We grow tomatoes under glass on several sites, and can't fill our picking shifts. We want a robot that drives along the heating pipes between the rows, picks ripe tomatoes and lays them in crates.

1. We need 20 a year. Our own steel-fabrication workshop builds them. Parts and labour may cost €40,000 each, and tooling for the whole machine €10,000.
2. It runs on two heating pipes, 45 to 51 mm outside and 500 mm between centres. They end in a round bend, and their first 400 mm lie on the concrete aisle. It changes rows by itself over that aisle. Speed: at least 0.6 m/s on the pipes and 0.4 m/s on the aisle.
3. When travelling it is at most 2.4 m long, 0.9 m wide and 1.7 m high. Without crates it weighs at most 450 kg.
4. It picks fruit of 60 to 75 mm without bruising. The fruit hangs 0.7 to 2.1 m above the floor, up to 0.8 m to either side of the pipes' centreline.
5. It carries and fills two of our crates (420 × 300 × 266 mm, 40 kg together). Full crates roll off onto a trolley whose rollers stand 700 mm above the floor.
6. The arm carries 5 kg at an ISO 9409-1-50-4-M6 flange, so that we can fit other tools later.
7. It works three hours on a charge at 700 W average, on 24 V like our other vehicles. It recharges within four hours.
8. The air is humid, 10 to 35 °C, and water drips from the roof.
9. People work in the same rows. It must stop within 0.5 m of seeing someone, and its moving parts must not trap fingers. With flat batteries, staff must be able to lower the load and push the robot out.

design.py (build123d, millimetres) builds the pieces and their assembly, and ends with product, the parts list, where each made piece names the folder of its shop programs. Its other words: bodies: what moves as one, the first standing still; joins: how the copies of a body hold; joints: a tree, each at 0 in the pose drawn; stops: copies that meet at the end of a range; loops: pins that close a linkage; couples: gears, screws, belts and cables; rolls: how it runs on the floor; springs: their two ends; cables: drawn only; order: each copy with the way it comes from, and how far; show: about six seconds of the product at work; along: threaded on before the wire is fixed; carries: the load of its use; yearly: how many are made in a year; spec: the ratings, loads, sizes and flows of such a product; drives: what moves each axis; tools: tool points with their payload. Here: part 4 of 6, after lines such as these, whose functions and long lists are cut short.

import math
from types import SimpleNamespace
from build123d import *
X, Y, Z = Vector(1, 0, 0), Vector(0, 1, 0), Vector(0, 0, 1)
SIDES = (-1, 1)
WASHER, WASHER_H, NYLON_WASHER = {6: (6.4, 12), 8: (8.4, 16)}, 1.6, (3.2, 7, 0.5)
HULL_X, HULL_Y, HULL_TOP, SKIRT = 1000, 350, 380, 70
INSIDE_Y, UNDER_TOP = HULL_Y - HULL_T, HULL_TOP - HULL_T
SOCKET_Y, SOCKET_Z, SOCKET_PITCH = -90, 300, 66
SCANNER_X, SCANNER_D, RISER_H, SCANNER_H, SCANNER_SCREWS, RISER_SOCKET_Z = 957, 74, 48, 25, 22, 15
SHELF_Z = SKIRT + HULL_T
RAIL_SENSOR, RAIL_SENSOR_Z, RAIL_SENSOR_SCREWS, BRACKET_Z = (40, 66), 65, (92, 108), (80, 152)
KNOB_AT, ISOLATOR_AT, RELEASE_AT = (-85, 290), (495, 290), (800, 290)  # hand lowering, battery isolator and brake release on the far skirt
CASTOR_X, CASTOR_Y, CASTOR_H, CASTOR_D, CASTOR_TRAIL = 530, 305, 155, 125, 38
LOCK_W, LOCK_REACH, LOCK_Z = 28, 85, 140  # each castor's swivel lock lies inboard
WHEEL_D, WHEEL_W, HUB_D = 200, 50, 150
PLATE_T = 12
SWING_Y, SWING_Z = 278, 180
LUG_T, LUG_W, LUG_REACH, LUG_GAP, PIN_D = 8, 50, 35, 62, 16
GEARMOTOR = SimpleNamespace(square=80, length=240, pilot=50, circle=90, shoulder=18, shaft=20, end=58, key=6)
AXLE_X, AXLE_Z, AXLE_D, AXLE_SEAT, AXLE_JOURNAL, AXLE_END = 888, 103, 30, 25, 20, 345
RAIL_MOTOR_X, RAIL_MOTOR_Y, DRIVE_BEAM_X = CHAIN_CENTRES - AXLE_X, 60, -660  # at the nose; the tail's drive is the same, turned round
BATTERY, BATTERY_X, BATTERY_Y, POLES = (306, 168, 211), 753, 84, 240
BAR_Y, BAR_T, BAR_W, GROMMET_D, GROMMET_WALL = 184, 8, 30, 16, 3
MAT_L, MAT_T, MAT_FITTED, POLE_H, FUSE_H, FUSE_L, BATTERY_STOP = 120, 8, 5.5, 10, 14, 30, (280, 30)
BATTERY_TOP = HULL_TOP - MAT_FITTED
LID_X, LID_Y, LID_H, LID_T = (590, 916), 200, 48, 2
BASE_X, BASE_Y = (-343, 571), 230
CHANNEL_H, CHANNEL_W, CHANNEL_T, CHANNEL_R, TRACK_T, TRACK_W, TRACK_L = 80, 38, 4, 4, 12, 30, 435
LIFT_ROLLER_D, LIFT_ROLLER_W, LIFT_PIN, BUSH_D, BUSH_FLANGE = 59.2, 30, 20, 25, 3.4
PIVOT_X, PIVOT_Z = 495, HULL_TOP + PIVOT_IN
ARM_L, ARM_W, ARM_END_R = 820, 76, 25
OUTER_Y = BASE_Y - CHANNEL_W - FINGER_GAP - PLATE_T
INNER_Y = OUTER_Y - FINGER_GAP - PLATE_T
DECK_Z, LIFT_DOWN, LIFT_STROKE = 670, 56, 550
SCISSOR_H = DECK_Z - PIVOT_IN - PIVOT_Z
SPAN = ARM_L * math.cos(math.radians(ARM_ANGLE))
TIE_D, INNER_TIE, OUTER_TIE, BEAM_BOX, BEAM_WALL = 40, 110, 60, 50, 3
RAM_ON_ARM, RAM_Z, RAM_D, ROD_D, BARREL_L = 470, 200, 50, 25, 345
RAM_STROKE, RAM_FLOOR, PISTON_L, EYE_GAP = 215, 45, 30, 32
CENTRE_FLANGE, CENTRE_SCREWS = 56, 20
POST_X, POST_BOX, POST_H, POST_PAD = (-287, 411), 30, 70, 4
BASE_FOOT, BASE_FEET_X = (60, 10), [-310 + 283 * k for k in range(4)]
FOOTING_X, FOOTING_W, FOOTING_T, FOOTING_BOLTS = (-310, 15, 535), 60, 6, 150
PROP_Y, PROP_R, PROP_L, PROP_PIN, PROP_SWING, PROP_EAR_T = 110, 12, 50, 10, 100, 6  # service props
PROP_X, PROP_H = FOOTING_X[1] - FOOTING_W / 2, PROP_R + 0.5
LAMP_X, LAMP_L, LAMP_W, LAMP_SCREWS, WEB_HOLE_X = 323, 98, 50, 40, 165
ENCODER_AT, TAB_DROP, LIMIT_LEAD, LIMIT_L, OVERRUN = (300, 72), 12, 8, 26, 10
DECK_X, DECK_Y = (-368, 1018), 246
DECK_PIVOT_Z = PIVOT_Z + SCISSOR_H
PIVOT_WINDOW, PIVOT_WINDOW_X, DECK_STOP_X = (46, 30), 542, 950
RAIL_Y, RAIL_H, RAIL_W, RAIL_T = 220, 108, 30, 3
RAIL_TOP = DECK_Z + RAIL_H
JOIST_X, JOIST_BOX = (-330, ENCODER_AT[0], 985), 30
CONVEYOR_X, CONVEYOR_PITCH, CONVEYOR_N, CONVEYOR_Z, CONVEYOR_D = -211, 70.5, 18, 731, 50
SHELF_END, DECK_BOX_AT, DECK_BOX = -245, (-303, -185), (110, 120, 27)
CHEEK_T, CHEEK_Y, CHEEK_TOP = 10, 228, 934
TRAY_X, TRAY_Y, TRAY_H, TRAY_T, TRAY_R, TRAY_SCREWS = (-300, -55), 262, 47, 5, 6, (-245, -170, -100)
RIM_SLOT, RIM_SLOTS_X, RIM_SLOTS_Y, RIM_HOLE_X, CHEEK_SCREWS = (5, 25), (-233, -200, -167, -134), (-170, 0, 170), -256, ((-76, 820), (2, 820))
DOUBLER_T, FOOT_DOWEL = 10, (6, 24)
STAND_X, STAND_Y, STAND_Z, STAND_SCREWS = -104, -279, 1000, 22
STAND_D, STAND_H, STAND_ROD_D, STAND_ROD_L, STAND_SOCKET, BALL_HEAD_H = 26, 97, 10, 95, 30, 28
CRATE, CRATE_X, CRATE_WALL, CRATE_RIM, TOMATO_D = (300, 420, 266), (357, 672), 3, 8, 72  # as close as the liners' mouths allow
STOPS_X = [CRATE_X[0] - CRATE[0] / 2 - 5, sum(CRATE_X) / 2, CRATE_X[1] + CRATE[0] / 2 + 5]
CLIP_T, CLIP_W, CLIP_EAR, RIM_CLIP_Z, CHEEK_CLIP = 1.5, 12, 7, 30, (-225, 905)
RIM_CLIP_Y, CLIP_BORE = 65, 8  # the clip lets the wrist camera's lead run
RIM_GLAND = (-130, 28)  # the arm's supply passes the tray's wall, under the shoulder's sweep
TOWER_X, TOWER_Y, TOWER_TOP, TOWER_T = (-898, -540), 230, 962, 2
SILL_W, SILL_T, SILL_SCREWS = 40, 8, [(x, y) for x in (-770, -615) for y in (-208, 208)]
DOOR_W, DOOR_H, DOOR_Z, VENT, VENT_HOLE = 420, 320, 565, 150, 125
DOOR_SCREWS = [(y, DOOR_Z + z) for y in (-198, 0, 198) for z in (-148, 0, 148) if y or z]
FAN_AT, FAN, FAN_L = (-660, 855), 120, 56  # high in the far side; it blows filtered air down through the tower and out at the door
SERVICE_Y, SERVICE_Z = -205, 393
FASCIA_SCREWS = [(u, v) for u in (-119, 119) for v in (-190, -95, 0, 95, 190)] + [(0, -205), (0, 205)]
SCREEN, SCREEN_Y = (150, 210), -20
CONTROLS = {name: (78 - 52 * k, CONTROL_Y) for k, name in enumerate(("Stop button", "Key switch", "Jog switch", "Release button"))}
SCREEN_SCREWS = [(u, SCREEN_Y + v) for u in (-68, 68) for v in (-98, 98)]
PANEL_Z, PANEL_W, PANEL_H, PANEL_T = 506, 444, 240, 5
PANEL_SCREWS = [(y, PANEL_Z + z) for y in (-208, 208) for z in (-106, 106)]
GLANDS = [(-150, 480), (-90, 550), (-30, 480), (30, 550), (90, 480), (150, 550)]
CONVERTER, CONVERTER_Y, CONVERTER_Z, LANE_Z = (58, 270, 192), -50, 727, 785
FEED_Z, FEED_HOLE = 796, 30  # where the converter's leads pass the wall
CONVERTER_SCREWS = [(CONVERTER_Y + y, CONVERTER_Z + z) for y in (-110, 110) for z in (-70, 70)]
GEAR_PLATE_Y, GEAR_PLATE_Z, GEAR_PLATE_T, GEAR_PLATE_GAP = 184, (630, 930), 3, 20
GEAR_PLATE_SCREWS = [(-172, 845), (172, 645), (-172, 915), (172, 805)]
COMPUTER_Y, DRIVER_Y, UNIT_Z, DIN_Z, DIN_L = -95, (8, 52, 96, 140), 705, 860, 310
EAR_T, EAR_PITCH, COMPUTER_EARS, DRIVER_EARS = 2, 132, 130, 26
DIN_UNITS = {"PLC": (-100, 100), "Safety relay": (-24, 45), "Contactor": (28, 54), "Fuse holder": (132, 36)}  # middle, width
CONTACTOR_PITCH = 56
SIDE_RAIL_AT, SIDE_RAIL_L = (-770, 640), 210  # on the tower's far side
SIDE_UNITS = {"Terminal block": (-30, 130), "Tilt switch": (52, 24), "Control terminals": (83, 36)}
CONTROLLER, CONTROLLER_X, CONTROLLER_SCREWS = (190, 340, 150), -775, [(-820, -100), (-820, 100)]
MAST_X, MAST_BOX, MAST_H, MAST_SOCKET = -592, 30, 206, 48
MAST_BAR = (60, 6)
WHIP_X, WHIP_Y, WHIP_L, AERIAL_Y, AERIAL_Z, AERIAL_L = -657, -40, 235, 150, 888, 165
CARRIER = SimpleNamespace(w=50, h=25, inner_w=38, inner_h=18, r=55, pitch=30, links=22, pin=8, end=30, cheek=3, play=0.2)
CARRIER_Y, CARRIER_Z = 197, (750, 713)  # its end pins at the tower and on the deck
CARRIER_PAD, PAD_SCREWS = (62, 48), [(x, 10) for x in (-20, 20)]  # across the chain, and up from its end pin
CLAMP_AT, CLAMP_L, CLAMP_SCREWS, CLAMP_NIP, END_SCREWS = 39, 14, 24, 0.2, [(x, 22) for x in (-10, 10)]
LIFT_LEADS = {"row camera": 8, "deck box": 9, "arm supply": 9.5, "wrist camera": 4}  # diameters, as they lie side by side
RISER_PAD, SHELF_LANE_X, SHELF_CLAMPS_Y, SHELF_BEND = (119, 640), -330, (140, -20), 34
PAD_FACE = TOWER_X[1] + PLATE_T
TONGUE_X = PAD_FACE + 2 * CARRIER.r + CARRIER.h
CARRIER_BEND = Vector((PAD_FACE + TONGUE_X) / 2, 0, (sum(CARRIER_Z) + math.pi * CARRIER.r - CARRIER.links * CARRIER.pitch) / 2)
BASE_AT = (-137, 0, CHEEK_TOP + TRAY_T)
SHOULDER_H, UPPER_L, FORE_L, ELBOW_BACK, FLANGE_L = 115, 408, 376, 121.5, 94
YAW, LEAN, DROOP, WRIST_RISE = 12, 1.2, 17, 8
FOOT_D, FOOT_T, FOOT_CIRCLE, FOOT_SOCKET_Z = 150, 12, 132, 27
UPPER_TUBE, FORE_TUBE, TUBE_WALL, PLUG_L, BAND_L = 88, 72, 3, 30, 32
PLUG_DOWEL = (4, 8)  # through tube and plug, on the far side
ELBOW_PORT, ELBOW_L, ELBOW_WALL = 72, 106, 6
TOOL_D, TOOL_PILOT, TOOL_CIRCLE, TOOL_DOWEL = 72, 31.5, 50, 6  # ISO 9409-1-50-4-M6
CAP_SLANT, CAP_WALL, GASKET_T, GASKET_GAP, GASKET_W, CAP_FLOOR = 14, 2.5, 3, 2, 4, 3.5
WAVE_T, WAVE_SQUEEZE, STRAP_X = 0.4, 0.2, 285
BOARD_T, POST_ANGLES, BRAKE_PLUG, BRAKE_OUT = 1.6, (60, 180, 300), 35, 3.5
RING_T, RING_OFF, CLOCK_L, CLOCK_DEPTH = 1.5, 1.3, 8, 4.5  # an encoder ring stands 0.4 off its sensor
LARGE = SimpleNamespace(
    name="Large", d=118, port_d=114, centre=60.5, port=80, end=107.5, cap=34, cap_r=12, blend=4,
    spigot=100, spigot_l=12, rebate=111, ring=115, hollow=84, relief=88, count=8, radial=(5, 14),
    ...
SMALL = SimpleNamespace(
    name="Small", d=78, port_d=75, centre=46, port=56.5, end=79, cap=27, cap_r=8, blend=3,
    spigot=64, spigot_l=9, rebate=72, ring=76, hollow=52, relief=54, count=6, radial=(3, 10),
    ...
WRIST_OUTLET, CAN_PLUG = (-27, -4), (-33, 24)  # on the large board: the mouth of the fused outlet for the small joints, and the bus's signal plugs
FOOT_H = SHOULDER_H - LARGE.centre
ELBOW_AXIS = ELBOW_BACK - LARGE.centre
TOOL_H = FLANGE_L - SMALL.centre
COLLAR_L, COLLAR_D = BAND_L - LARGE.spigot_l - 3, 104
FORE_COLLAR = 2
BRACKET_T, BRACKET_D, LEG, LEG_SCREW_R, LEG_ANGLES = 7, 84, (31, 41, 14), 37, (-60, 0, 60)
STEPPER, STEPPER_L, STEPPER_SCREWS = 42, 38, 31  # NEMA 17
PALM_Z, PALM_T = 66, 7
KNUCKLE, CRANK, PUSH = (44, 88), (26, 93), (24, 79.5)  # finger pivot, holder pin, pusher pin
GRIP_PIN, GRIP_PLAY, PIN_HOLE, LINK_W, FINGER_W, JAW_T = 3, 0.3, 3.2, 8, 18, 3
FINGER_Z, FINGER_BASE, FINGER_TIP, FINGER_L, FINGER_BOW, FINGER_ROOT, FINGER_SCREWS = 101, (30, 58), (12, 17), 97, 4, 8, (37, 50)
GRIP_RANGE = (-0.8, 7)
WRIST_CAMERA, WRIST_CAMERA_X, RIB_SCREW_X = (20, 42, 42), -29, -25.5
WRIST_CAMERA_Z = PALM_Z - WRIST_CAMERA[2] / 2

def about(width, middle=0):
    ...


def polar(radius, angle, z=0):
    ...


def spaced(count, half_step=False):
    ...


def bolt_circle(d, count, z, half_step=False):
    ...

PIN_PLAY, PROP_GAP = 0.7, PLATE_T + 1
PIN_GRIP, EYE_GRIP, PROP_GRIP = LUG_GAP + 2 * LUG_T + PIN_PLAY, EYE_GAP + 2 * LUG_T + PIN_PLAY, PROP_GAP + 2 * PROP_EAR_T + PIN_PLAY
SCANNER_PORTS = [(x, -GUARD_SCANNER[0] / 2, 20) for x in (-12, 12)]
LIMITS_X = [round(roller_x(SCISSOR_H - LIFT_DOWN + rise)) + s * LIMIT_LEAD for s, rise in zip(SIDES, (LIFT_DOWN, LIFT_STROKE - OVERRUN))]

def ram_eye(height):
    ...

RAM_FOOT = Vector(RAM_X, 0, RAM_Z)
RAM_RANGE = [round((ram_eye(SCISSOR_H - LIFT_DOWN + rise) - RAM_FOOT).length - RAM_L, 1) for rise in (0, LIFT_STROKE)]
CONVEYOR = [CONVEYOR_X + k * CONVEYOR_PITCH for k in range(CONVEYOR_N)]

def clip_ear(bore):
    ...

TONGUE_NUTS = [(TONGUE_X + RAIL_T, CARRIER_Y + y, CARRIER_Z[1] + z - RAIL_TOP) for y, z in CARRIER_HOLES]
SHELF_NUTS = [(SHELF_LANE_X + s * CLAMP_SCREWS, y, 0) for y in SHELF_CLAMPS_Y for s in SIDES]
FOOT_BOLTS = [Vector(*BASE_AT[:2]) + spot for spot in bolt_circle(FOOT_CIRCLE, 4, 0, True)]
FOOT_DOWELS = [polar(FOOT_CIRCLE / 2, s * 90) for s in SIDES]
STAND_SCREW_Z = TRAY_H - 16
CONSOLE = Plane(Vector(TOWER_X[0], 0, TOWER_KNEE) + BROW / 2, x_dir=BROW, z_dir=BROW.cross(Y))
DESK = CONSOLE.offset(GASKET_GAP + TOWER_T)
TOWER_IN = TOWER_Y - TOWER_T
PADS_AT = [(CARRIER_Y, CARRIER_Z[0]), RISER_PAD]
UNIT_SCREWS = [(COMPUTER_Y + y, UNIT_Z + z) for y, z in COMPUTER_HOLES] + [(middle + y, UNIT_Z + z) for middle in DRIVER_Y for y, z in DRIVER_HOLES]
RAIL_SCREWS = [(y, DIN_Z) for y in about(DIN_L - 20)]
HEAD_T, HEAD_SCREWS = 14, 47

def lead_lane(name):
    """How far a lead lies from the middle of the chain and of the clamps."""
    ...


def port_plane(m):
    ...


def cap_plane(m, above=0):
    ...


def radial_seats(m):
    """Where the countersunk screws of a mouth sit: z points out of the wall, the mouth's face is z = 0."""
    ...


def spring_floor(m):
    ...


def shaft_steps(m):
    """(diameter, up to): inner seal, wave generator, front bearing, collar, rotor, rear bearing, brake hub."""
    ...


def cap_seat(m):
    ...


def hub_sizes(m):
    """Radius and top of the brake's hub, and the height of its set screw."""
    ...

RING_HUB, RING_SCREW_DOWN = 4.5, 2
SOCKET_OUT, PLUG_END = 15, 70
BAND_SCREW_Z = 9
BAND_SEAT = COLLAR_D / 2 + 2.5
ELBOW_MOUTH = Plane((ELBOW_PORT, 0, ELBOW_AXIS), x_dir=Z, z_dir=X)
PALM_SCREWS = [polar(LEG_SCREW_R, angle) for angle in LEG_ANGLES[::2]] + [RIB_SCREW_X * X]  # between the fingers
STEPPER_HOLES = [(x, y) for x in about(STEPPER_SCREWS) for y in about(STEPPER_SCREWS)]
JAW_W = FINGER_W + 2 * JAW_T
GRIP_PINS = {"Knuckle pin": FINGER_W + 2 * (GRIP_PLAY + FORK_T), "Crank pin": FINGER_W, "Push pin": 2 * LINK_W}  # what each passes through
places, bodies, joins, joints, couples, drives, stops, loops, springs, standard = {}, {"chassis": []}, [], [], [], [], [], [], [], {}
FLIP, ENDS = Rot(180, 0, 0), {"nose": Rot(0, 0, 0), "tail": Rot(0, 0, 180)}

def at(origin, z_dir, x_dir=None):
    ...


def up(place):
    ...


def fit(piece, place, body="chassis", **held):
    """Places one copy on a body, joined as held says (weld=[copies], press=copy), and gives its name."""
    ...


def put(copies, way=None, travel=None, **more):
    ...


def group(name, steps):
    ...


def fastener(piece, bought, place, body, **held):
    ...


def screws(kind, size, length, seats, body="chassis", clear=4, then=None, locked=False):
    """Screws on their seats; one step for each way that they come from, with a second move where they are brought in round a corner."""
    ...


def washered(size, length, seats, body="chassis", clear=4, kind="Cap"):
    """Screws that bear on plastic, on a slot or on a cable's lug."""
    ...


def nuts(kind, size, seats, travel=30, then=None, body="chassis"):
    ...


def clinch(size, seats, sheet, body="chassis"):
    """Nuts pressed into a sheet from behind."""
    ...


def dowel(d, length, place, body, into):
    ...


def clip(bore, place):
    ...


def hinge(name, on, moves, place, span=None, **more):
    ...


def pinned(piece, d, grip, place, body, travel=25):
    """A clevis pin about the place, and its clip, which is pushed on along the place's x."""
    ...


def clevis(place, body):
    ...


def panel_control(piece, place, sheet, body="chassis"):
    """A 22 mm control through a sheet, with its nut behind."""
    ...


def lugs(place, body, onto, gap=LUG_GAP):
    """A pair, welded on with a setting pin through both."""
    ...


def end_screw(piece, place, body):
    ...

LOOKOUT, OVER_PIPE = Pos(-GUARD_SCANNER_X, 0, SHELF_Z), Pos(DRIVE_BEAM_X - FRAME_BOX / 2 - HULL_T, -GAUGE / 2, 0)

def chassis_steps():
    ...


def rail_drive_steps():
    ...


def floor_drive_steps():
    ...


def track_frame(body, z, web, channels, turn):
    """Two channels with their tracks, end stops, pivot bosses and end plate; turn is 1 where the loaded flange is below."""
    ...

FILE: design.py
def scissor_frame(name, piece, place, y, tie, web):
    body = name + " frame"
    arms = [fit(piece + " arm", place * Pos(0, 0, s * (y + PLATE_T / 2)), body) for s in SIDES]
    members = [fit(piece + " cross tube", place * Pos(tie, 0, -y), body, weld=arms)]
    axle = fit("Upper roller axle" if web == DECK_Y else "Lower roller axle", place * Pos(ARM_L, 0, 0), body, weld=arms)
    ears = []
    if name == "inner":
        members.append(fit("Lift beam", place * Pos(RAM_ON_ARM + LUG_REACH + BEAM_BOX / 2, 0, -y), body, weld=arms))
        ears = [put(lugs(place * Pos(RAM_ON_ARM, 0, 0) * Rot(0, 0, 180), body, members[1], EYE_GAP), Plane(place).y_dir, 200)]
    else:
        ears = [put([fit("Centre boss", place * Pos(ARM_L / 2, 0, s * y) * Rot(90 + 90 * s, 0, 0), body, weld=arm) for s, arm in zip(SIDES, arms)], Plane(place).y_dir, 80)]
    steps = [put(arms[0]), put(members, Y, 350), put(axle, Y, 500), put(arms[1], Y, 150), *ears]
    for s, arm, side in zip(SIDES, arms, ("near", "far")):
        out = Rot(90 - 90 * s, 0, 0)
        bushes = [fit("Arm bush", place * Pos(x, 0, s * (y + PLATE_T)) * out, body, press=arm) for x in (0, ARM_L / 2)[:1 + (name == "inner")]]
        seat = place * Pos(ARM_L, 0, s * (web - CHANNEL_T - LIFT_ROLLER_W - 0.8)) * out
        roller = f"{side} {name} roller"
        steps += [put(bushes, s * Y, 100), put(fit("Lift roller", seat, roller), s * Y, 50)]
        hinge(roller, body, roller, seat * Pos(0, 0, LIFT_ROLLER_W / 2))
    return group(body, steps)


def pivot_steps(piece, z, half, body, keeper):
    shaft = fit(piece, at((PIVOT_X, 0, z), Y), body)
    return [put(shaft, -Y, 2 * half + 150)] + [step for s in SIDES for step in end_screw(keeper, at((PIVOT_X, s * half, z), s * Y, X), body)]


def lift_steps():
    rails, base = track_frame("chassis", PIVOT_Z, BASE_Y, ("Near base channel", "Far base channel"), 1)
    tops = [(rail, Pos(x, s * (BASE_Y - POST_BOX / 2 - 1), HULL_TOP + CHANNEL_H)) for s, rail in zip(SIDES, rails) for x in POST_X]
    posts = [fit("Rest post", place, weld=rail) for rail, place in tops]
    pads = [fit("Post pad", place * Pos(0, 0, POST_H), press=post) for post, (_, place) in zip(posts, tops)]
    lamp = at((LAMP_X, -BASE_Y, PIVOT_Z - 4), -Y, X)
    footings = [fit("Footing", Pos(x, 0, HULL_TOP), weld=rails) for x in FOOTING_X]
    base.append(put(footings, -Z, 30))
    base += [put([fit("Base foot", at((x, s * (BASE_Y + BASE_FOOT[1] / 2), HULL_TOP + BASE_FOOT[1] / 2), X, Y), weld=rail) for x in BASE_FEET_X], s * Y, 20) for s, rail in zip(SIDES, rails)]
    for s, name in zip(SIDES, ("near prop", "far prop")):
        place = at((PROP_X, s * PROP_Y, HULL_TOP + FOOTING_T + PROP_H), -Y, X)
        prop = fit("Service prop", place, name)
        base += [put([fit("Prop ear", place * Pos(0, 0, k * (PROP_GAP + PROP_EAR_T) / 2), weld=footings[1]) for k in SIDES], Z, 40), put(prop, Z, 40),
                 *pinned("Prop pin", PROP_PIN, PROP_GRIP, at(place.position, s * Y, -Z), "chassis")]
        hinge(name, "chassis", name, place, [0, PROP_SWING], after={"lift": RAM_RANGE[1]})
        stops.extend({"joint": name, "at": angle, "between": [prop, footings[1]]} for angle in (0, PROP_SWING))
    base += [put(posts, Z, 50), put(pads, Z, 30),
             put(fit("Marker lamp", lamp), -Y, 30), *screws("Button", 4, 8, [lamp * Pos(s * LAMP_SCREWS, 0, 3) for s in SIDES]),
             put([fit("Limit switch", at((x, BASE_Y, PIVOT_Z), Y)) for x in LIMITS_X], Y, 30), nuts("Thin", "8x1", [at((x, BASE_Y, PIVOT_Z), Y) for x in LIMITS_X], 40)]
    bolts = [(x, s * FOOTING_BOLTS) for x in FOOTING_X for s in SIDES]
    steps = [group("lift base", base), put("@lift base", Z, 300), *screws("Cap", 8, 20, [Pos(x, y, HULL_TOP + FOOTING_T) for x, y in bolts]),
             nuts("Lock", 8, [at((x, y, UNDER_TOP), -Z) for x, y in bolts])]

    eye = ram_eye(SCISSOR_H)
    way = (eye - RAM_FOOT).normalized()
    ram = [fit("Ram barrel", at(RAM_FOOT, way, Y.cross(way)), "ram barrel"), fit("Ram rod", at(eye, way, Y.cross(way)), "ram rod")]
    steps += [put(ram, way, 600), *clevis(at(RAM_FOOT, Y, Z), "chassis")]

    inner, outer = at((PIVOT_X, 0, PIVOT_Z), Y, (-SPAN, 0, SCISSOR_H)), at((PIVOT_X, 0, DECK_PIVOT_Z), Y, (-SPAN, 0, -SCISSOR_H))
    hinge("inner arms", "chassis", "inner frame", inner)
    hinge("outer arms", "inner frame", "outer frame", inner * Pos(ARM_L / 2, 0, 0))
    hinge("deck pivot", "outer frame", "deck", outer)
    hinge("ram foot", "chassis", "ram barrel", at(RAM_FOOT, Y))
    joints.append({"name": "lift", "type": "slide", "on": "ram barrel", "moves": "ram rod", "at": RAM_FOOT + BARREL_L * way, "axis": way, "range": RAM_RANGE})
    stops.extend({"joint": "lift", "at": end, "between": pair} for end, pair in zip(RAM_RANGE, ([pads[0], "Near deck channel-1"], ram)))
    loops.extend([{"between": ["ram rod", "inner frame"], "at": eye, "axis": Y},
                  {"between": ["chassis", "near outer roller"], "type": "slot", "at": (PIVOT_X - SPAN, 20 - BASE_Y, PIVOT_Z), "axis": Y, "along": X},
                  {"between": ["deck", "near inner roller"], "type": "slot", "at": (PIVOT_X - SPAN, 20 - DECK_Y, DECK_PIVOT_Z), "axis": Y, "along": X}])
    drives.append({"joint": "lift", "by": ram, "rated": 10000, "peak": 12500, "speed": 20, "brake": True})
    steps += [scissor_frame("outer", "Outer", outer, OUTER_Y, OUTER_TIE, BASE_Y), put("@outer frame", path=[-90 * X, 400 * Z]),
              scissor_frame("inner", "Inner", inner, INNER_Y, INNER_TIE, DECK_Y), put("@inner frame", path=[-130 * X, 400 * Z]),
              *pivot_steps("Base shaft", PIVOT_Z, BASE_Y, "chassis", "End washer"), *pinned("Eye pin", PIN_D, EYE_GRIP, at(eye, Y, -Z), "inner frame"),
              put(fit("Height encoder", Pos(*ENCODER_AT, HULL_TOP)), Z, 400),
              *screws("Button", 4, 10, [at((ENCODER_AT[0], ENCODER_AT[1] + s * 18, UNDER_TOP), -Z) for s in SIDES])]
    for s in SIDES:
        seat = outer * Pos(ARM_L / 2, 0, s * (OUTER_Y + PLATE_T)) * Rot(90 - 90 * s, 0, 0)
        steps += [put(fit("Centre pin", seat, "outer frame"), s * Y, 200), *screws("Button", 6, 16, [seat * Pos(0, k * CENTRE_SCREWS, 4) for k in SIDES], "outer frame")]
    return steps


CLIPS = [at((TRAY_X[0], RIM_CLIP_Y, CHEEK_TOP + RIM_CLIP_Z), -X, Z), at((CHEEK_CLIP[0], -CHEEK_Y - CHEEK_T, CHEEK_CLIP[1]), -Y, X) * Rot(0, 0, 180)]
TRAY_GLAND = at((TRAY_X[0], RIM_GLAND[0], CHEEK_TOP + RIM_GLAND[1]), -X)


def deck_steps():
    channels, frame = track_frame("deck", DECK_PIVOT_Z, DECK_Y, ("Near deck channel", "Far deck channel"), -1)
    rails = [fit(piece, Pos(0, 0, DECK_Z), "deck", weld=below) for piece, below in zip(("Near side rail", "Far side rail"), channels)]
    joists = [fit("Joist", at((x, -RAIL_Y, DECK_Z + JOIST_BOX / 2), Y, X), "deck", weld=channels + rails) for x in JOIST_X]
    cheeks = [fit("Cheek", at((0, s * (CHEEK_Y + CHEEK_T / 2), 0), -Y, X), "deck", weld=rail) for s, rail in zip(SIDES, rails)]
    box, top = Pos(*DECK_BOX_AT, RAIL_TOP + RAIL_T), Pos(0, 0, RAIL_TOP)
    shelf = fit("Deck shelf", top, "deck", weld=rails)
    clinched = [clinch(4, [top * at(spot, way) for spot in spots], shelf, "deck") for spots, way in ((TONGUE_NUTS, X), (SHELF_NUTS, -Z))]
    frame += [put(rails, Z, 100), put(joists, Z, 150), put(fit("Wire tab", at((*ENCODER_AT, DECK_Z), X, Y), "deck", weld=joists[1]), -Z, 30),
              group("shelf", [put(shelf), *clinched]), put("@shelf", Z, 200), put(cheeks, Z, 100),
              put([fit("Deck box", box, "deck"), fit("Deck box lid", box, "deck")], path=[-40 * X, 200 * Z]),
              *screws("Button", 5, 10, [box * at((s * 30, 0, -RAIL_T), -Z) for s in SIDES], "deck"),
              *screws("Button", 4, 8, [at((x, y, z), -Y) for (x, z), y in zip(CHEEK_SCREWS, (-CHEEK_Y - CHEEK_T, CHEEK_Y))], "deck"),  # earthing points
              *panel_control("Stop button", at((DECK_STOP_X, DECK_Y, DECK_PIVOT_Z), Y), CHANNEL_T, "deck")]
    for k, x in enumerate(CONVEYOR):
        place, body = at((x, 0, CONVEYOR_Z), Y, X), f"deck roller {k + 1}"
        frame.append(put([fit("Conveyor axle", place, "deck"), fit("Conveyor roller", place, body)], Z, 250))
        hinge(body, "deck", body, place)
    frame += screws("Button", 6, 12, [at((x, s * (RAIL_Y + RAIL_T), CONVEYOR_Z), s * Y) for s in SIDES for x in CONVEYOR], "deck", 20)
    tray = fit("Arm tray", Pos(0, 0, CHEEK_TOP), "deck")
    under = Pos(0, 0, CHEEK_TOP - DOUBLER_T)
    doubler = fit("Doubler", under, "deck", weld=tray)
    pins = [dowel(*FOOT_DOWEL, under * Pos(spot + BASE_AT[0] * X), "deck", doubler) for spot in FOOT_DOWELS]
    frame += [group("tray", [put(tray), put(doubler, -Z, 30), put(pins, Z, 40)]), put("@tray", Z, 50),
              *screws("Cap", 6, 16, [Pos(x, s * (CHEEK_Y + CHEEK_T / 2), CHEEK_TOP + TRAY_T) for x in TRAY_SCREWS for s in SIDES], "deck", 40),
              *[step for place in CLIPS for step in clip(CLIP_BORE, place)], put(fastener("Gland M16", "GLAND M16", TRAY_GLAND, "deck"), -X, 40)]
    return [group("deck", frame), put("@deck", path=[120 * X, 400 * Z]), *pivot_steps("Deck shaft", DECK_PIVOT_Z, DECK_Y, "deck", "Pivot keeper")]


def stand_steps():
    foot = Pos(STAND_X, STAND_Y, STAND_Z)
    clamp, post = fit("Stand clamp", foot, "deck"), fit("Stand post", foot, "deck")
    rod = foot * Pos(0, 0, STAND_H - STAND_SOCKET)
    head = rod * Pos(0, 0, STAND_ROD_L)
    built = [put(clamp), put(post, Z, 30), *washered(6, 20, [foot * at((0, 0, -8), -Z)], "deck", 40), put(fit("Stand rod", rod, "deck", glue=post), Z, 50),
             put(fit("Ball head", head, "deck"), Z, 20), put(fit("Row camera", head * Pos(0, 0, BALL_HEAD_H), "deck"), Z, 20)]
    seats = [at((STAND_X + s * STAND_SCREWS, -TRAY_Y - 10, CHEEK_TOP + STAND_SCREW_Z), -Y) for s in SIDES]
    return [group("stand", built), put("@stand", path=[30 * Z, -200 * Y]), *screws("Cap", 5, 16, seats, "deck", 30)]


SIDE_RAIL = Pos(SIDE_RAIL_AT[0], TOWER_IN, SIDE_RAIL_AT[1]) * Rot(0, 0, 90)
PADS = [at((PAD_FACE, y, z), X, Y) for y, z in PADS_AT]
PANEL_SEATS = [at((TOWER_X[1] + GASKET_GAP + PANEL_T, y, z), X, -Y) for y, z in PANEL_SCREWS]
LIMIT_CLIP = PANEL_SEATS.pop(2)  # under the gland panel's lower far screw; it keeps the limit switches' leads out of the energy chain's way

def tower_steps():
    hood = fit("Tower hood", Pos())
    sides = [fit(piece, at((0, s * (TOWER_Y - TOWER_T / 2), 0), -Y, X), weld=hood) for s, piece in zip(SIDES, ("Tower side", "Far tower side"))]
    wall, inside = TOWER_X[1], TOWER_X[1] - TOWER_T
    back = fit("Tower back", Pos(inside, 0, 0), weld=[hood, *sides])
    sills = [fit("Tower sill", Pos(0, s * (TOWER_IN - SILL_W / 2), HULL_TOP), weld=[side, back]) for s, side in zip(SIDES, sides)]
    mast, head = Pos(MAST_X, 0, TOWER_TOP), Pos(MAST_X, 0, TOWER_TOP + MAST_H)
    under, service = mast * Pos(0, 0, -TOWER_T - MAST_BAR[1]), at((TOWER_X[0], SERVICE_Y, SERVICE_Z), -X, Y)
    shelf, aerials = fit("Short DIN rail", SIDE_RAIL, weld=sides[1]), {"Whip aerial": Pos(WHIP_X, WHIP_Y, TOWER_TOP), "Radio aerial": at((wall, AERIAL_Y, AERIAL_Z), X)}
    steps = [put(hood), clinch(4, [at((TOWER_X[0] + TOWER_T, y, z), X) for y, z in DOOR_SCREWS], hood),
             clinch(4, [CONSOLE.location * at((u, v, -TOWER_T), -Z) for u, v in FASCIA_SCREWS], hood),
             *[put(side, s * Y, 30) for s, side in zip(SIDES, sides)], put(fit("Mast bar", under, weld=[hood, *sides]), -Z, 600),
             group("back", [put(back), clinch(4, [at((inside, y, z), -X) for y, z in PANEL_SCREWS], back)]), put("@back", X, 30), put(sills, -Z, 30), put(shelf, path=[-60 * Y, -400 * Z]),  # TIG welds, ground flush
             *[step for piece, seat in aerials.items() for step in (put(fit(piece, seat), up(seat), 30), nuts("Thin", "12x1", [seat * Pos(0, 0, -TOWER_T) * FLIP], 20))],
             put(fit("Service socket", service), -X, 30), nuts("Thin", "12x1", [service * Pos(0, 0, -TOWER_T) * FLIP], 20),
             put(fit("Mast", mast), Z, 30), *screws("Cap", 8, 25, [under * FLIP]),
             put(fit("Mast head", head), Z, 70), *washered(8, 20, [head * Pos(0, 0, 4)], clear=20),
             put(fit("Mast camera", head * Pos(0, 0, HEAD_T)), Z, 30), *screws("Button", 4, 12, [head * at((s * HEAD_SCREWS, 0, HEAD_T - 6), -Z) for s in SIDES]),
             put(fit("Converter", Pos(wall, CONVERTER_Y, CONVERTER_Z)), X, 30), *screws("Button", 5, 10, [at((inside, y, z), -X) for y, z in CONVERTER_SCREWS])]
    for pad in PADS:
        steps += [put(fit("Chain pad", pad), X, 30), *screws("Button", 5, 12, [pad * at((*spot, -PLATE_T - TOWER_T), -Z) for spot in PAD_SCREWS], clear=20, then=-150 * Y - 500 * Z, locked=True)]
    desk, out, fascia = DESK.location, DESK.z_dir, fit("Console plate", CONSOLE.offset(GASKET_GAP).location)
    console = [put(fascia), clinch(4, [desk * at((u, v, -TOWER_T), -Z) for u, v in SCREEN_SCREWS], fascia),
               put(fit("Touch screen", desk * Pos(0, SCREEN_Y, 0)), out, 60), *screws("Button", 4, 10, [desk * Pos(u, v, 5) for u, v in SCREEN_SCREWS])]
    for control, spot in CONTROLS.items():
        console += panel_control(control, desk * Pos(*spot, 0), TOWER_T)
    rear = inside - GEAR_PLATE_GAP
    face = rear - GEAR_PLATE_T
    plate, rail = fit("Gear plate", Pos(face, 0, 0)), fit("DIN rail", Pos(face, 0, DIN_Z))
    gear = [put(plate), clinch(6, [at((face, y, z), -X) for y, z in GEAR_PLATE_SCREWS], plate), clinch(4, [at((rear, y, z), X) for y, z in UNIT_SCREWS + RAIL_SCREWS], plate),
            put(fit("Wide grommet", at((face, CONVERTER_Y, FEED_Z), -X)), -X, 30),
            put([fit("Plate spacer", at((rear, y, z), X)) for y, z in GEAR_PLATE_SCREWS], X, 30),
            put([fit("Computer", Pos(face, COMPUTER_Y, UNIT_Z))] + [fit("Servo driver", Pos(face, y, UNIT_Z)) for y in DRIVER_Y], -X, 50),
            *screws("Button", 4, 8, [at((face - EAR_T, y, z), -X) for y, z in UNIT_SCREWS], clear=200),
            put(rail, -X, 200), *screws("Button", 4, 8, [at((face - 1, y, z), -X) for y, z in RAIL_SCREWS]),
            put([fit(unit, Pos(face, y, DIN_Z), snap=rail) for unit, (y, _) in DIN_UNITS.items()]
                + [fit("Contactor", Pos(face, DIN_UNITS["Contactor"][0] + CONTACTOR_PITCH, DIN_Z), snap=rail)], -X, 200)]
    steps += [group("control gear", gear), put("@control gear", path=[-6 * X, -600 * Z]), *screws("Button", 6, 12, [at((wall, y, z), X) for y, z in GEAR_PLATE_SCREWS]),
              put([fit(unit, SIDE_RAIL * Pos(0, -along, 0), snap=shelf) for unit, (along, _) in SIDE_UNITS.items()], -Y, 80),
              put(fit("Filter fan", at((FAN_AT[0], TOWER_Y, FAN_AT[1]), Y, -X), snap=sides[1]), Y, 80),
              put(fit("Panel gasket", at((wall, 0, PANEL_Z), X, Y), glue=back), X, 80), put(fit("Gland panel", Pos(wall + GASKET_GAP, 0, 0)), X, 80),
              *screws("Button", 4, 12, PANEL_SEATS), put(fit(f"Cable clip {CLIP_BORE}", LIMIT_CLIP), X, 20), *screws("Button", 4, 16, [LIMIT_CLIP * Pos(0, 0, 2 * CLIP_T)], locked=True),
              put([fastener("Gland M16", "GLAND M16", at((wall + GASKET_GAP + PANEL_T, y, z), X), "chassis") for y, z in GLANDS], X, 80)]
    front = TOWER_X[0] - GASKET_GAP - TOWER_T
    door = fit("Tower door", Pos(front, 0, 0))
    return [group("tower", steps), put("@tower", path=[170 * Z, -700 * Y]), *screws("Cap", 6, 12, [at((x, y, UNDER_TOP), -Z) for x, y in SILL_SCREWS]),
            put(fit("Door gasket", at((TOWER_X[0], 0, DOOR_Z), -X, Y), glue=hood), -X, 200),
            group("door", [put(door), put(fit("Filter vent", at((front, 0, DOOR_Z), -X, -Y), snap=door), -X, 40)]), put("@door", -X, 200),
            *screws("Button", 4, 10, [at((front, y, z), -X) for y, z in DOOR_SCREWS]), put(fit("Console gasket", CONSOLE.location, glue=hood), out, 200),
            group("console", console), put("@console", out, 200), *screws("Button", 4, 10, [desk * Pos(u, v, 0) for u, v in FASCIA_SCREWS])]


def carrier_steps():
    """The leads are laid into the opened chain and the clamps with their plugs on. Each clamp's x points to the wrist camera's lead."""
    ends = {"chassis": PADS[0], "deck": at((TONGUE_X, CARRIER_Y, CARRIER_Z[1]), -X, -Y)}
    steps = [put([fit("Energy chain fixed end", ends["chassis"]), fit("Energy chain moving end", ends["deck"], "deck")], Y, 200)]
    for body, place in ends.items():
        steps += screws("Button", 4, 12, [place * Pos(*spot, (CARRIER.h - CARRIER.inner_h) / 2) for spot in END_SCREWS], body, locked=True)
    above, turn = Pos(0, CLAMP_AT, 0), Rot(0, 0, 180)
    clamps = [("chassis", PADS[1] * above * turn), ("chassis", PADS[0] * above), ("deck", ends["deck"] * above * turn)]
    for body, place in clamps + [("deck", Pos(SHELF_LANE_X, y, RAIL_TOP + RAIL_T)) for y in SHELF_CLAMPS_Y]:
        steps += [put(fit("Cable clamp", half, body), path=[40 * up(place), 400 * Y]) for half in (place, place * Pos(0, 0, CARRIER.h) * FLIP)]
        steps += screws("Cap", 4, 35, [place * Pos(s * CLAMP_SCREWS, 0, CARRIER.h) for s in SIDES], body, locked=True)
    return steps


PORT = {m.name: port_plane(m).location for m in (LARGE, SMALL)}
OUT_1 = Pos(BASE_AT) * Pos(0, 0, FOOT_H)
CASE_1 = OUT_1 * Rot(0, 0, YAW - 90)
OUT_2 = CASE_1 * PORT["Large"]
CASE_2 = OUT_2 * Rot(0, 0, -LEAN)
BEND = 90 + DROOP - LEAN
CASE_3, OUT_3 = (CASE_2 * Pos(UPPER_L, 0, 0) * Rot(0, 0, turn) for turn in (180, -BEND))
ELBOW = OUT_3 * FLIP
CASE_4, OUT_4 = (ELBOW * Pos(FORE_L, 0, ELBOW_AXIS - SMALL.centre) * Rot(0, 0, turn) for turn in (180, -DROOP - WRIST_RISE))
CASE_5 = OUT_4 * PORT["Small"].inverse()
OUT_5 = CASE_5 * Rot(0, 0, 90)
CASE_6 = OUT_5 * PORT["Small"].inverse()
OUT_6 = CASE_6 * Rot(0, 0, 180)
TOOL = OUT_6 * Pos(0, 0, -TOOL_H) * FLIP
ARM_INLET = Pos(BASE_AT) * at((1 - LARGE.d / 2, 0, FOOT_SOCKET_Z), -X, -Y)
SWEEP, RATIO = 175, 101
AXES = [("J1", LARGE, CASE_1, OUT_1, "shoulder", "deck", YAW), ("J2", LARGE, CASE_2, OUT_2, "upper arm", "shoulder", -LEAN),
        ("J3", LARGE, CASE_3, OUT_3, "upper arm", "forearm", -BEND), ("J4", SMALL, CASE_4, OUT_4, "forearm", "wrist", 180 - DROOP - WRIST_RISE),
        ("J5", SMALL, CASE_5, OUT_5, "wrist", "hand", 90), ("J6", SMALL, CASE_6, OUT_6, "hand", "tool", 0)]


def clocking(m, spigot, body, into):
    return dowel(m.clock[0], CLOCK_L, spigot * Pos(m.clock[1], 0, -m.spigot_l - CLOCK_L / 2), body, into)


def module_steps(name, m, case, out, housed, driven, posed):
    """Builds one joint from its stator to its board; gives that group, and the steps that close it later."""
    size, rotor, axis = m.name + " ", name + " rotor", up(case)
    far = m.end + 60
    housing = fit(size + "housing", case, housed)
    stator = fit(size + "stator", case, housed, glue=housing)
    shaft = fit(size + "rotor shaft", case, rotor)
    magnets = fit(size + "rotor", case, rotor, glue=shaft)
    front = fit(size + "front flange", case, housed)
    bearings = [[fit(size + kind + " outer", case * Pos(0, 0, top - m.bearing[2]), housed, press=seat), fit(size + kind + " inner", case * Pos(0, 0, top - m.bearing[2]), rotor, press=shaft)]
                for kind, top, seat in (("rear bearing", m.wall, [housing]), ("bearing", m.front, []))]
    preload = fit(size + "wave spring", case * Pos(0, 0, spring_floor(m)), housed)
    gear = [fit(size + "gear case", case, housed), fit(size + "gear output", out, driven), fit(size + "wave generator", case, rotor, press=shaft)]
    flange = fit(size + "output flange", out, driven)
    tube = fit(size + "cable tube", out * Pos(0, 0, m.floor + 1), driven, press=flange)
    hub, board = fit(size + "brake disc", case, rotor), fit(size + "drive board", case * Pos(0, 0, m.board_z), housed)
    posts = [case * Pos(polar(m.post_r, angle)) for angle in POST_ANGLES]
    steps = [put(housing), put(stator, -axis, far), put(bearings[0], axis, 70),
             group(rotor, [put(shaft), put(magnets, axis, far)]), put("@" + rotor, -axis, far),
             group(name + " front", [put(front), put(preload, axis, 30), put(bearings[1], axis, 30), put(fit(size + "shaft seal", case, housed, press=front), -axis, 30)]), put(f"@{name} front", -axis, far),
             put(gear, -axis, far), *screws("Cap", *m.gear_screw, [case * at(spot, -Z) for spot in bolt_circle(m.gear_circle, m.count, m.gear[0], True)], housed, 20),
             put(fit(size + "output seal", case, housed, press=housing), -axis, 30),
             group(name + " output", [put(flange), put(fit(size + "inner seal", out, driven, press=flange), axis, 30), put(tube, axis, 30), put(clocking(m, out, driven, flange), -axis, 30),
                                      put(fit(size + "cable bush", out * Pos(0, 0, m.floor) * FLIP, driven, glue=tube), -axis, 30)]), put(f"@{name} output", -axis, far),
             *screws("Cap", *m.out_screw, [out * at(spot, -Z) for spot in bolt_circle(m.out_circle, m.count, m.floor)], driven, 20),
             put([fit(size + "brake", case, housed), hub], axis, 70),
             *screws("Set", m.hub_screw, m.hub_screw, [case * at((-shaft_steps(m)[-1][0] / 2 - m.hub_screw, 0, hub_sizes(m)[2]), -X)], rotor, m.d / 2),
             put([fit(size + "board spacer", post * Pos(0, 0, m.wall + m.brake_flange), housed) for post in posts], axis, 70),
             put(fit(size + "motor encoder", case, rotor, glue=hub), axis, 70),
             group(board, [put(board), put(fit(size + "tube bush", case * Pos(0, 0, m.board_z), housed, press=board), axis, 20)]), put("@" + board, axis, 70),
             put(fit(size + "joint encoder", case, driven), axis, 50),
             *screws("Set", 3, 4, [case * at((-m.tube / 2 - 4, 0, m.top - RING_SCREW_DOWN), -X)], driven, m.d / 2),
             put([fit("Cap spacer", post * Pos(0, 0, m.board_z + BOARD_T), housed) for post in posts], axis, 50)]
    cap = fit(size + "cap", case, housed)
    gasket = fit(size + "cap gasket", case * cap_plane(m).location, housed, glue=housing)
    seats = [post * Pos(0, 0, cap_seat(m) + CAP_FLOOR) for post in posts]
    closing = [put(gasket, axis, 50), put(cap, axis, 50), put([fastener("Nylon washer M3", "NYLON M3", seat, housed) for seat in seats], axis, 50),
               *screws("Cap", 3, 8, [seat * Pos(0, 0, NYLON_WASHER[2]) for seat in seats], housed, 40)]

    case_moves = name in ("J1", "J2")
    # the arm's own ranges; on this vehicle J2 meets the tray and the tower sooner, and the controller keeps it clear of them
    # the controller stores its turn count, and the brake holds it while the power is off
    span = [-360, 360] if name == "J6" else [round(-SWEEP - posed, 1), round(SWEEP - posed, 1)]
    hinge(name, *((driven, housed) if case_moves else (housed, driven)), case * Pos(0, 0, sum(m.gear) / 2), span)
    hinge(rotor, housed, rotor, case * Pos(0, 0, m.wall - m.bearing[2]))
    couples.append({"follows": rotor, "drive": name, "ratio": -RATIO if case_moves else RATIO, "between": [gear[2], gear[0 if case_moves else 1]], "unit": True})
    drives.append({"joint": name, "by": [stator, magnets], "brake": True, **({"rated": 110, "peak": 200, "speed": 150} if m is LARGE else {"rated": 14, "peak": 35, "speed": 180})})
    return group(name, steps), closing


def mouth_steps(m, mouth, body, covered=True, clear=4):
    """The screw ring of a mouth, and the rubber ring that is stretched over it."""
    steps = screws("Countersunk", *m.radial, [mouth * seat for seat in radial_seats(m)], body, clear)
    return steps + [put(fit(m.name + " seam ring", mouth * Pos(0, 0, -0.75 - m.spigot_l), body), in_place="opened")] if covered else steps


def link_steps(piece, m, mouths, collar, far, body):
    """far: from the tube's axis to its far side, in a mouth's frame."""
    tube = fit(piece + " tube", mouths[0] * Pos(0, 0, collar), body)
    steps = [put(tube)]
    for mouth in mouths:
        end, across_tube = fit(piece + " tube end", mouth, body, glue=tube), mouth * at(far + (collar + PLUG_L / 2) * Z, far)
        steps += [put(end, -up(mouth), 60), put(dowel(*PLUG_DOWEL, across_tube * Pos(0, 0, -PLUG_DOWEL[1] - 0.1), body, end), up(across_tube), 20),
                  put(clocking(m, mouth, body, end), -up(mouth), 20)]
    return [group(piece + " tube", steps), put(f"@{piece} tube", up(mouths[0]), 60)]


def gripper_steps():
    """The hand is built on the bench and comes off the bracket by three screws; a finger comes off by two."""
    axis = up(TOOL)
    bracket, palm = fit("Gripper bracket", TOOL, "tool"), fit("Palm", TOOL, "tool")
    unit = [fit("Gripper stepper", TOOL, "tool"), fit("Lead screw", TOOL, "lead screw"), fit("Lead nut", TOOL, "pusher")]
    hand = [put(palm), put(unit, -axis, 60), *screws("Cap", 3, 8, [TOOL * Pos(x, y, PALM_Z + 4) for x, y in STEPPER_HOLES], "tool", 20),
            put(fit("Pusher", TOOL, "pusher", glue=unit[2]), axis, 40)]
    joints.append({"name": "grip", "type": "slide", "on": "tool", "moves": "pusher", "at": (TOOL * Pos(0, 0, PUSH[1])).position, "axis": axis, "range": GRIP_RANGE})
    hinge("lead screw", "tool", "lead screw", TOOL * Pos(0, 0, PALM_Z - 10))
    couples.append({"follows": "lead screw", "drive": "grip", "ratio": -180, "between": unit[1:], "unit": True})
    drives.append({"joint": "grip", "by": unit[:2], "rated": 140, "peak": 180, "speed": 8})
    for k, angle in enumerate(spaced(3), 1):
        place, finger, link = TOOL * Rot(0, 0, angle), f"finger {k}", f"link {k}"
        knuckle, crank, push = (place * at((r, 0, z), Y, way) for (r, z), way in ((KNUCKLE, -X), (CRANK, X), (PUSH, -X)))
        pins = [pinned(piece, GRIP_PIN, grip + PIN_PLAY, centre, body, 30) for (piece, grip), centre, body in zip(GRIP_PINS.items(), (knuckle, crank, push), ("tool", finger, "pusher"))]
        heads, tails = ([place * at((r, s * JAW_W / 2, FINGER_Z + FINGER_ROOT / 2), s * Y) for r in FINGER_SCREWS] for s in SIDES)
        hand += [group(finger, [put(fit("Finger holder", place, finger)), put(fit("Finger", place, finger), axis, 30), *screws("Button", 3, 30, heads, finger), nuts("Lock", 3, tails, 10, body=finger),
                                put(fit("Finger link", place, link), -axis, 40), *pins[1]]), put("@" + finger, axis, 40), *pins[0], *pins[2]]
        hinge(finger, "tool", finger, knuckle)
        hinge(link, "pusher", link, push)
        loops.append({"between": [link, finger], "at": crank.position, "axis": up(crank)})
    return [put(dowel(TOOL_DOWEL, 16, TOOL * Pos(TOOL_CIRCLE / 2, 0, -9), "tool", "Tool head-1"), axis, 30),
            group("bracket", [put(bracket), put(fit("Wrist camera", TOOL, "tool"), -Plane(TOOL).x_dir, 40),
                              *screws("Button", 3, 8, [TOOL * at((WRIST_CAMERA_X + 3, y, WRIST_CAMERA_Z), X) for y in about(26)], "tool")]),
            put("@bracket", axis, 40), *washered(6, 16, [TOOL * Pos(spot) for spot in bolt_circle(TOOL_CIRCLE, 4, BRACKET_T, True)], "tool", 60),
            group("hand", hand), put("@hand", axis, 60), *screws("Tapping", 2.9, 16, [TOOL * Pos(spot + (PALM_Z + PALM_T) * Z) for spot in PALM_SCREWS], "tool", 20)]


def arm_steps():
    built = {axis[0]: module_steps(*axis) for axis in AXES}
    steps = [module for module, _ in built.values()]
    upper, fore = [case * PORT["Large"] for case in (CASE_2, CASE_3)], [ELBOW * ELBOW_MOUTH.location, CASE_4 * PORT["Small"]]
    steps += [put("@J1"), put("@J2", up(OUT_2), 40), *mouth_steps(LARGE, OUT_2, "shoulder"),
              *link_steps("Upper", LARGE, upper, COLLAR_L, -UPPER_TUBE / 2 * X, "upper arm"), *mouth_steps(LARGE, upper[0], "upper arm", False),
              put("@J3", up(upper[0]), 40), *mouth_steps(LARGE, upper[1], "upper arm", False)]
    for half in (mouth * Rot(0, 0, turn) for mouth in upper for turn in spaced(2)):
        steps += [put(fit("Band", half, "upper arm"), Plane(half).y_dir, 80), *screws("Button", 3, 8, [half * at((0, BAND_SEAT, BAND_SCREW_Z), Y)], "upper arm")]
    steps += [put(fit("Elbow", ELBOW, "forearm"), up(ELBOW), 40), *mouth_steps(LARGE, OUT_3, "forearm"),
              *link_steps("Fore", SMALL, fore, FORE_COLLAR, FORE_TUBE / 2 * X, "forearm"), *mouth_steps(SMALL, fore[0], "forearm"),
              put("@J4", up(fore[0]), 40), *mouth_steps(SMALL, fore[1], "forearm"), put("@J5", -up(OUT_4), 40), *mouth_steps(SMALL, OUT_4, "wrist"),
              put("@J6", -up(OUT_5), 40), *mouth_steps(SMALL, OUT_5, "hand"),
              put(fit("Tool head", OUT_6, "tool"), -up(OUT_6), 40), *mouth_steps(SMALL, OUT_6, "tool", False)]
    steps += [step for _, closing in built.values() for step in closing] + gripper_steps()
    steps.append(put(fit("Cable strap", ELBOW * at((STRAP_X, 0, ELBOW_AXIS), X, Z), "forearm", tie="Fore tube-1"), in_place="tied"))
    return [group("foot", [put(fit("Foot", Pos(BASE_AT), "deck")), put(fit("Arm socket", ARM_INLET, "deck"), -X, 40)]), put("@foot", Z, 100),
            *screws("Cap", 8, 25, [Pos(spot + (BASE_AT[2] + FOOT_T) * Z) for spot in FOOT_BOLTS], "deck", 60),
            group("arm", steps), put("@arm", Z, 200), *mouth_steps(LARGE, OUT_1, "deck", clear=900), put(fit("Arm plug", ARM_INLET, "deck"), -Y, 60)]


def crate_steps():
    steps = []
    for k, x in enumerate(CRATE_X, 1):
        place, body = Pos(x, 0, CONVEYOR_Z + CONVEYOR_D / 2), f"crate {k}"
        crate = fit("Crate", place, body)
        liner = fit("Liner", place, body, rests=crate)
        steps += [group(body, [put(crate), put(liner, Z, 300), put(fit("Tomatoes", place, body, rests=liner), Z, 300)]), put("@" + body, path=[5 * Z, 1000 * X])]
        joints.append({"name": body, "type": "slide", "on": "deck", "moves": body, "at": place.position, "axis": Z, "range": [0, 10], "loose": True})  # it is lifted or rolled off
    return steps + [put([fit("Crate stop", at((x, 0, RAIL_TOP), X, Y), "deck", rests=["Near side rail-1", "Far side rail-1"]) for x in STOPS_X], path=[40 * Z, -600 * Y])]


order = [*chassis_steps(), *rail_drive_steps(), *lift_steps(), *floor_drive_steps(), *deck_steps(), *tower_steps(), *carrier_steps(), *arm_steps(), *stand_steps(), *crate_steps()]

# ---------------------------------------------------------------- Cables

PLATE_FACE = TOWER_X[1] - TOWER_T - GEAR_PLATE_GAP - GEAR_PLATE_T
TERMINAL_X, BRIDGE_Z, LOOM_Z = PLATE_FACE - 30, 935, 330
RISERS = (-570, -610, -622, -634, -646)  # where cables pass the deck plate
FLOOR_Z, POLE_Z, LID_Z = HULL_TOP + 10, BATTERY_TOP + POLE_H + 5, HULL_TOP + LID_H - 10
SHELF_LANE_Z = RAIL_TOP + RAIL_T + CARRIER.h / 2


def on(body, *spots, place=Pos()):
    return [(body, (place * Pos(Vector(spot))).position) for spot in spots]


def fixed(*spots):
    return on("chassis", *spots)


def cable(d, *runs, finish="black rubber", bend=0):
    """A cable along corner points; each corner is rounded to 3.5 diameters, or to the given radius, as far as its legs allow."""
    corners = [corner for run in runs for corner in run]
    legs = [b - a for (_, a), (_, b) in zip(corners, corners[1:])]
    through = [[*corners[0], legs[0].normalized()]]
    for k, (body, spot) in enumerate(corners[1:-1]):
        before, after = legs[k], legs[k + 1]
        room = min(before.length / (1 + (k > 0)), after.length / (1 + (k < len(legs) - 2)))
        reach = min(0.98 * room, max(bend, 3.5 * d) * math.tan(math.radians(before.get_angle(after) / 2)))
        ends = [(spot - reach * before.normalized(), before), (spot + reach * after.normalized(), after)] if reach > 0.5 else [(spot, after)]
        through += [[body, point, way.normalized()] for point, way in ends if (point - through[-1][1]).length > 2]
    return {"d": d, "finish": finish, "through": through + [[*corners[-1], legs[-1].normalized()]]}


def back(*runs):
    return [corner for run in runs for corner in run][::-1]


def terminal(unit, across=0, above=False):
    y = DIN_UNITS[unit][0] + across
    return fixed((TERMINAL_X, y, DIN_Z + (45 if above else -45)), (TERMINAL_X, y, BRIDGE_Z if above else LANE_Z))


def feeder(along, reach, unit="Terminal block"):
    """Leaves a unit on the tower's far side, upward or downward."""
    x, y, z = SIDE_RAIL_AT[0] + SIDE_UNITS[unit][0] + along, TOWER_IN - 30, SIDE_RAIL_AT[1] + math.copysign(45, reach)
    return fixed((x, y, z), (x, y, z + reach))


def keyed(along, reach=50):
    """Leaves the terminals of the keyed 24 V rail."""
    return feeder(along, reach, "Control terminals")


def control(name, across=0):
    """Into the back of a control on the console."""
    u, v = CONTROLS[name]
    return fixed(*[DESK.from_local_coords((u, v + across, z)) for z in (-75, -40)])


def socket(x, y):
    """Leaves the underside of the computer."""
    return fixed((x, y, UNIT_Z - 60), (x, y, UNIT_Z - 105))


def riser(k, y):
    """From the terminals down a side of the tower into the chassis."""
    x, lane = RISERS[k], y + math.copysign(34, y)
    return fixed((x, lane, LANE_Z), (x, lane, 620), (x, y, 540), (x, y, LOOM_Z))


def to_tail(y, z, x):
    """Along the chassis, through the bulkheads' windows."""
    return fixed((-330, y, z), (x, y, z))


def scanner_lead(end, k):
    """Down beside a safety scanner and into one of its plugs."""
    (x, y, z), out = SCANNER_PORTS[k], 190 + 6 * k
    return on("chassis", (x, -out, LOOM_Z - 20 - SHELF_Z), (x, -out, z), (x, y - 8, z), place=ENDS[end] * LOOKOUT)


def sensor_lead(end):
    top = RAIL_SENSOR_Z + RAIL_SENSOR[1]
    return on("chassis", *[(-RAIL_SENSOR[0] / 2, 0, z) for z in (280, top)], place=ENDS[end] * OVER_PIPE)


def lock_lead(e):
    """Down to the far castor's lock at that end."""
    x, y = e * CASTOR_X + 6, CASTOR_Y - LOCK_REACH
    return fixed((x, y - 30, LOOM_Z - 30), (x, y - 30, LOCK_Z), (x, y, LOCK_Z))


def charge_lead(k):
    """Plus, minus or pilot, from the charge socket round the batteries."""
    y, z = SOCKET_Y + 9 * k, SOCKET_Z + 7 * k
    return fixed((HULL_X - 32, y, z), (930, y, z), (930, -200, z), (-330, -200, z + 28))


def release_lead(k, x=RELEASE_AT[0], y=HULL_Y - 40):
    """To the brake release switch, or to what stands beside it."""
    x, z = x + 5 * k, RELEASE_AT[1]
    return to_tail(207, LOOM_Z - 10 - 5 * k, x) + fixed((x, 260, z), (x, y, z))


def puck_lead(s):
    """Up through the riser into the navigation scanner."""
    return fixed((SCANNER_X + 2.2 * s, 0, LOOM_Z), (SCANNER_X + 2.2 * s, 0, HULL_TOP + RISER_H))


def gland(k):
    y, z = GLANDS[k]
    return fixed(*[(TOWER_X[1] + out, y, z) for out in (-50, 32, 90)])


def pole(s, reach):
    """From the lug on a battery's pole down through the deck plate."""
    x = BATTERY_X - POLES / 2
    return fixed((x, s * (BATTERY_Y + reach), POLE_Z), (x, s * (BATTERY_Y + reach + 25), LID_Z), (x, s * BAR_Y, LID_Z), (x, s * BAR_Y, LOOM_Z))


def through_chain(lane):
    """From the energy chain's pin at the tower down, round its bend and up to its pin on the deck."""
    (down, rise), y, low = about(2 * CARRIER.r, CARRIER_BEND.X), CARRIER_Y + lane, CARRIER_BEND.Z - CARRIER.r
    return fixed((down, y, CARRIER_Z[0]), (down, y, low), (rise, y, low)) + on("deck", (rise, y, CARRIER_Z[1]))


def to_deck(name, k, out, height):
    """From gland k in a standing loop to the tower's clamps, over into the energy chain, through it, and along the deck's shelf."""
    lane, (y, z), (down, rise) = lead_lane(name), GLANDS[k], about(2 * CARRIER.r, CARRIER_BEND.X)
    riser_y, chain_y = RISER_PAD[0] - lane, CARRIER_Y + lane
    arch = CARRIER_Z[0] + CARRIER_PAD[1] + (chain_y - riser_y) / 2
    tower = fixed((out, y, z), (out, riser_y, height), (down, riser_y, RISER_PAD[1] - 25), (down, riser_y, arch), (down, chain_y, arch))
    deck = on("deck", (rise, chain_y, SHELF_LANE_Z - 2 * SHELF_BEND), (rise, chain_y, SHELF_LANE_Z),
              (SHELF_LANE_X + lane, chain_y, SHELF_LANE_Z), (SHELF_LANE_X + lane, SHELF_CLAMPS_Y[1] - 55, SHELF_LANE_Z))
    return gland(k)[:2] + tower + through_chain(lane)[1:3] + deck


def clipped(k, run=45):
    """Straight through one of the deck's clips."""
    return on("deck", *[(x, clip_ear(CLIP_BORE), CLIP_BORE / 2 + CLIP_T) for x in (-run, run)], place=CLIPS[k])


def bus_plug(m, side):
    """Out of a right-angle socket on the board, along x."""
    x, y, height = m.bus
    z = m.board_z + BOARD_T + height
    return [(x, side * y, z), (x + 3.6 * m.cable, side * (y - 4), z + 1)]


def by_tube(m, case, housed, driven, outlet=False):
    """From a joint's board, or from its fused outlet, through the hollow shaft to the output side."""
    (x, y), z, arch = WRIST_OUTLET, m.board_z + BOARD_T + SMALL.bus[2], m.end + m.cap - CAP_WALL - m.cable / 2 - 1
    start = [(x, y, z), (x, y + 20, z), (x / 2, y + 22, arch)] if outlet else bus_plug(m, 1) + [(3.6 * m.cable, -2, arch + 2)]
    return on(housed, *start, (0, 0, arch), place=case) + on(driven, (0, 0, -m.spigot_l), place=case)


def by_port(m, case, housed):
    """From a joint's board past its flat and through the duct to the port."""
    plug, beside, x = bus_plug(m, -1), (m.board_flat + m.cable / 2 + 0.8, -m.board_d / 6), m.duct[1] + m.cable / 2 + 0.3
    return on(housed, *plug, (*beside, plug[1][2]), (*beside, m.brake), (x, 0, m.wall + 5), (x, 0, m.centre), (m.port, 0, m.centre), place=case)


def can_lead(side):
    """On a large board the CAN pair leaves the braid for a plug of its own."""
    (x, y), top = CAN_PLUG, LARGE.board_z + BOARD_T
    return [(x, side * y, top + 6), (x, side * y, top + 16), (x + 3, side * (y - 16), top + 16), bus_plug(LARGE, side)[1]]


def brake_plug(m):
    return polar(0.42 * m.board_d, BRAKE_PLUG)


def over_the_flat(m, start, y, plug, d):
    """A lead that comes up past the board's flat and is plugged in from above, with slack enough to lift the board."""
    x, arch = m.board_flat + d / 2 + 0.5, plug[2] + 3.5 * d
    return [start, (*start[:2], m.brake - 5), (x, y, m.board_z - 4), (x, y, arch), (*plug[:2], arch), plug]

def joint_cables():
    """The bus is a braid of single cores, whose contacts are clicked into their plugs once they are threaded."""
    tubes, ports, leads = [], [], []
    for name, m, case, _, housed, driven, _ in AXES:
        tubes.append(by_tube(m, case, housed, driven, name == "J3"))
        ports.append(by_port(m, case, housed))
        top, coil, plug, d = m.board_z + BOARD_T, polar(m.brake_d / 2 + BRAKE_OUT, BRAKE_PLUG), brake_plug(m), m.lead[0] - 1.5
        leads += [cable(d, on(housed, *over_the_flat(m, (m.lead[1], 0, m.stator[1]), m.board_d / 6, (m.motor_plug[0], 0, top + m.motor_plug[1]), d), place=case)),
                  cable(2, on(housed, *over_the_flat(m, (coil.X, coil.Y, m.wall + m.brake_flange), plug.Y, (plug.X, plug.Y, top + 6), 2), place=case), finish="red rubber")]
        leads += [cable(2, on(housed, *can_lead(s), place=case), finish="yellow rubber") for s in SIDES[:1 + (name != "J3")] if m is LARGE]
    elbow = on("forearm", (0, 0, ELBOW_AXIS), (ELBOW_PORT, 0, ELBOW_AXIS), place=ELBOW)
    supply = cable(LIFT_LEADS["arm supply"], fixed((CONTROLLER_X + CONTROLLER[0] / 2 + 8, *GLANDS[2])), to_deck("arm supply", 2, -435, 520),
                   on("deck", (-372, -112, 865)), on("deck", (0, 0, 64), (0, 0, 0), place=TRAY_GLAND),
                   on("deck", ((ARM_INLET * Pos(0, 0, SOCKET_OUT)).position.X, RIM_GLAND[0], CHEEK_TOP + RIM_GLAND[1])), on("deck", (PLUG_END, 0, SOCKET_OUT), place=ARM_INLET), bend=CARRIER.r)
    inlet = on("deck", (0, 0, -12), (0, 0, 1 - LARGE.d / 2), place=ARM_INLET)
    return leads + [supply, cable(LARGE.cable, inlet, back(tubes[0])), cable(LARGE.cable, ports[0], back(tubes[1])), cable(LARGE.cable, ports[1], back(ports[2])),
                    cable(SMALL.cable, tubes[2], elbow, back(ports[3])), cable(SMALL.cable, tubes[3], back(ports[4])), cable(SMALL.cable, tubes[4], back(ports[5])),
                    cable(SMALL.cable, tubes[5], on("tool", (0, 0, PALM_Z - STEPPER_L - 6), place=TOOL))]


def drive_cables():
    x, inboard, top = PLATE_FACE - 65, SWING_Y - PLATE_T / 2 - GEARMOTOR.length + 50, WHEEL_D / 2 + 56
    nose, near, far, tail = (fixed((x, y, UNIT_Z - 70)) for y in DRIVER_Y)
    plug, aside = RAIL_MOTOR_X + 56, GEARMOTOR.length - 50 - RAIL_MOTOR_Y
    feeds = [cable(10, feeder(14 * k + 12, 60), fixed((PLATE_FACE - 185 + 14 * k, y, UNIT_Z + 40), (PLATE_FACE - 100, y, UNIT_Z + 40))) for k, y in enumerate(DRIVER_Y)]
    return feeds + [
        cable(12, nose, fixed((x, DRIVER_Y[0], 300), (x + 15, -aside, 220), (x + 15, -aside, AXLE_Z), (plug, -aside, AXLE_Z))),
        cable(12, near, fixed((x, DRIVER_Y[1], 430), (x, -108, 430), (x, -108, LOOM_Z), (30, -108, LOOM_Z), (55, -inboard, 250)), on("near swing", (0, -inboard, top + 55), (0, -inboard, top))),
        cable(12, far, fixed((x, DRIVER_Y[2], LOOM_Z), (10, DRIVER_Y[2], LOOM_Z), (-50, inboard, 260)), on("far swing", (0, inboard, top + 55), (0, inboard, top))),
        cable(12, tail, fixed((x, DRIVER_Y[3], 420), (x, 122, LOOM_Z), (480, 122, LOOM_Z), (480, aside, AXLE_Z), (-plug, aside, AXLE_Z)))]


RAM_WAY = (ram_eye(SCISSOR_H) - RAM_FOOT).normalized()
RAM_PORT = RAM_FOOT + 70 * RAM_WAY
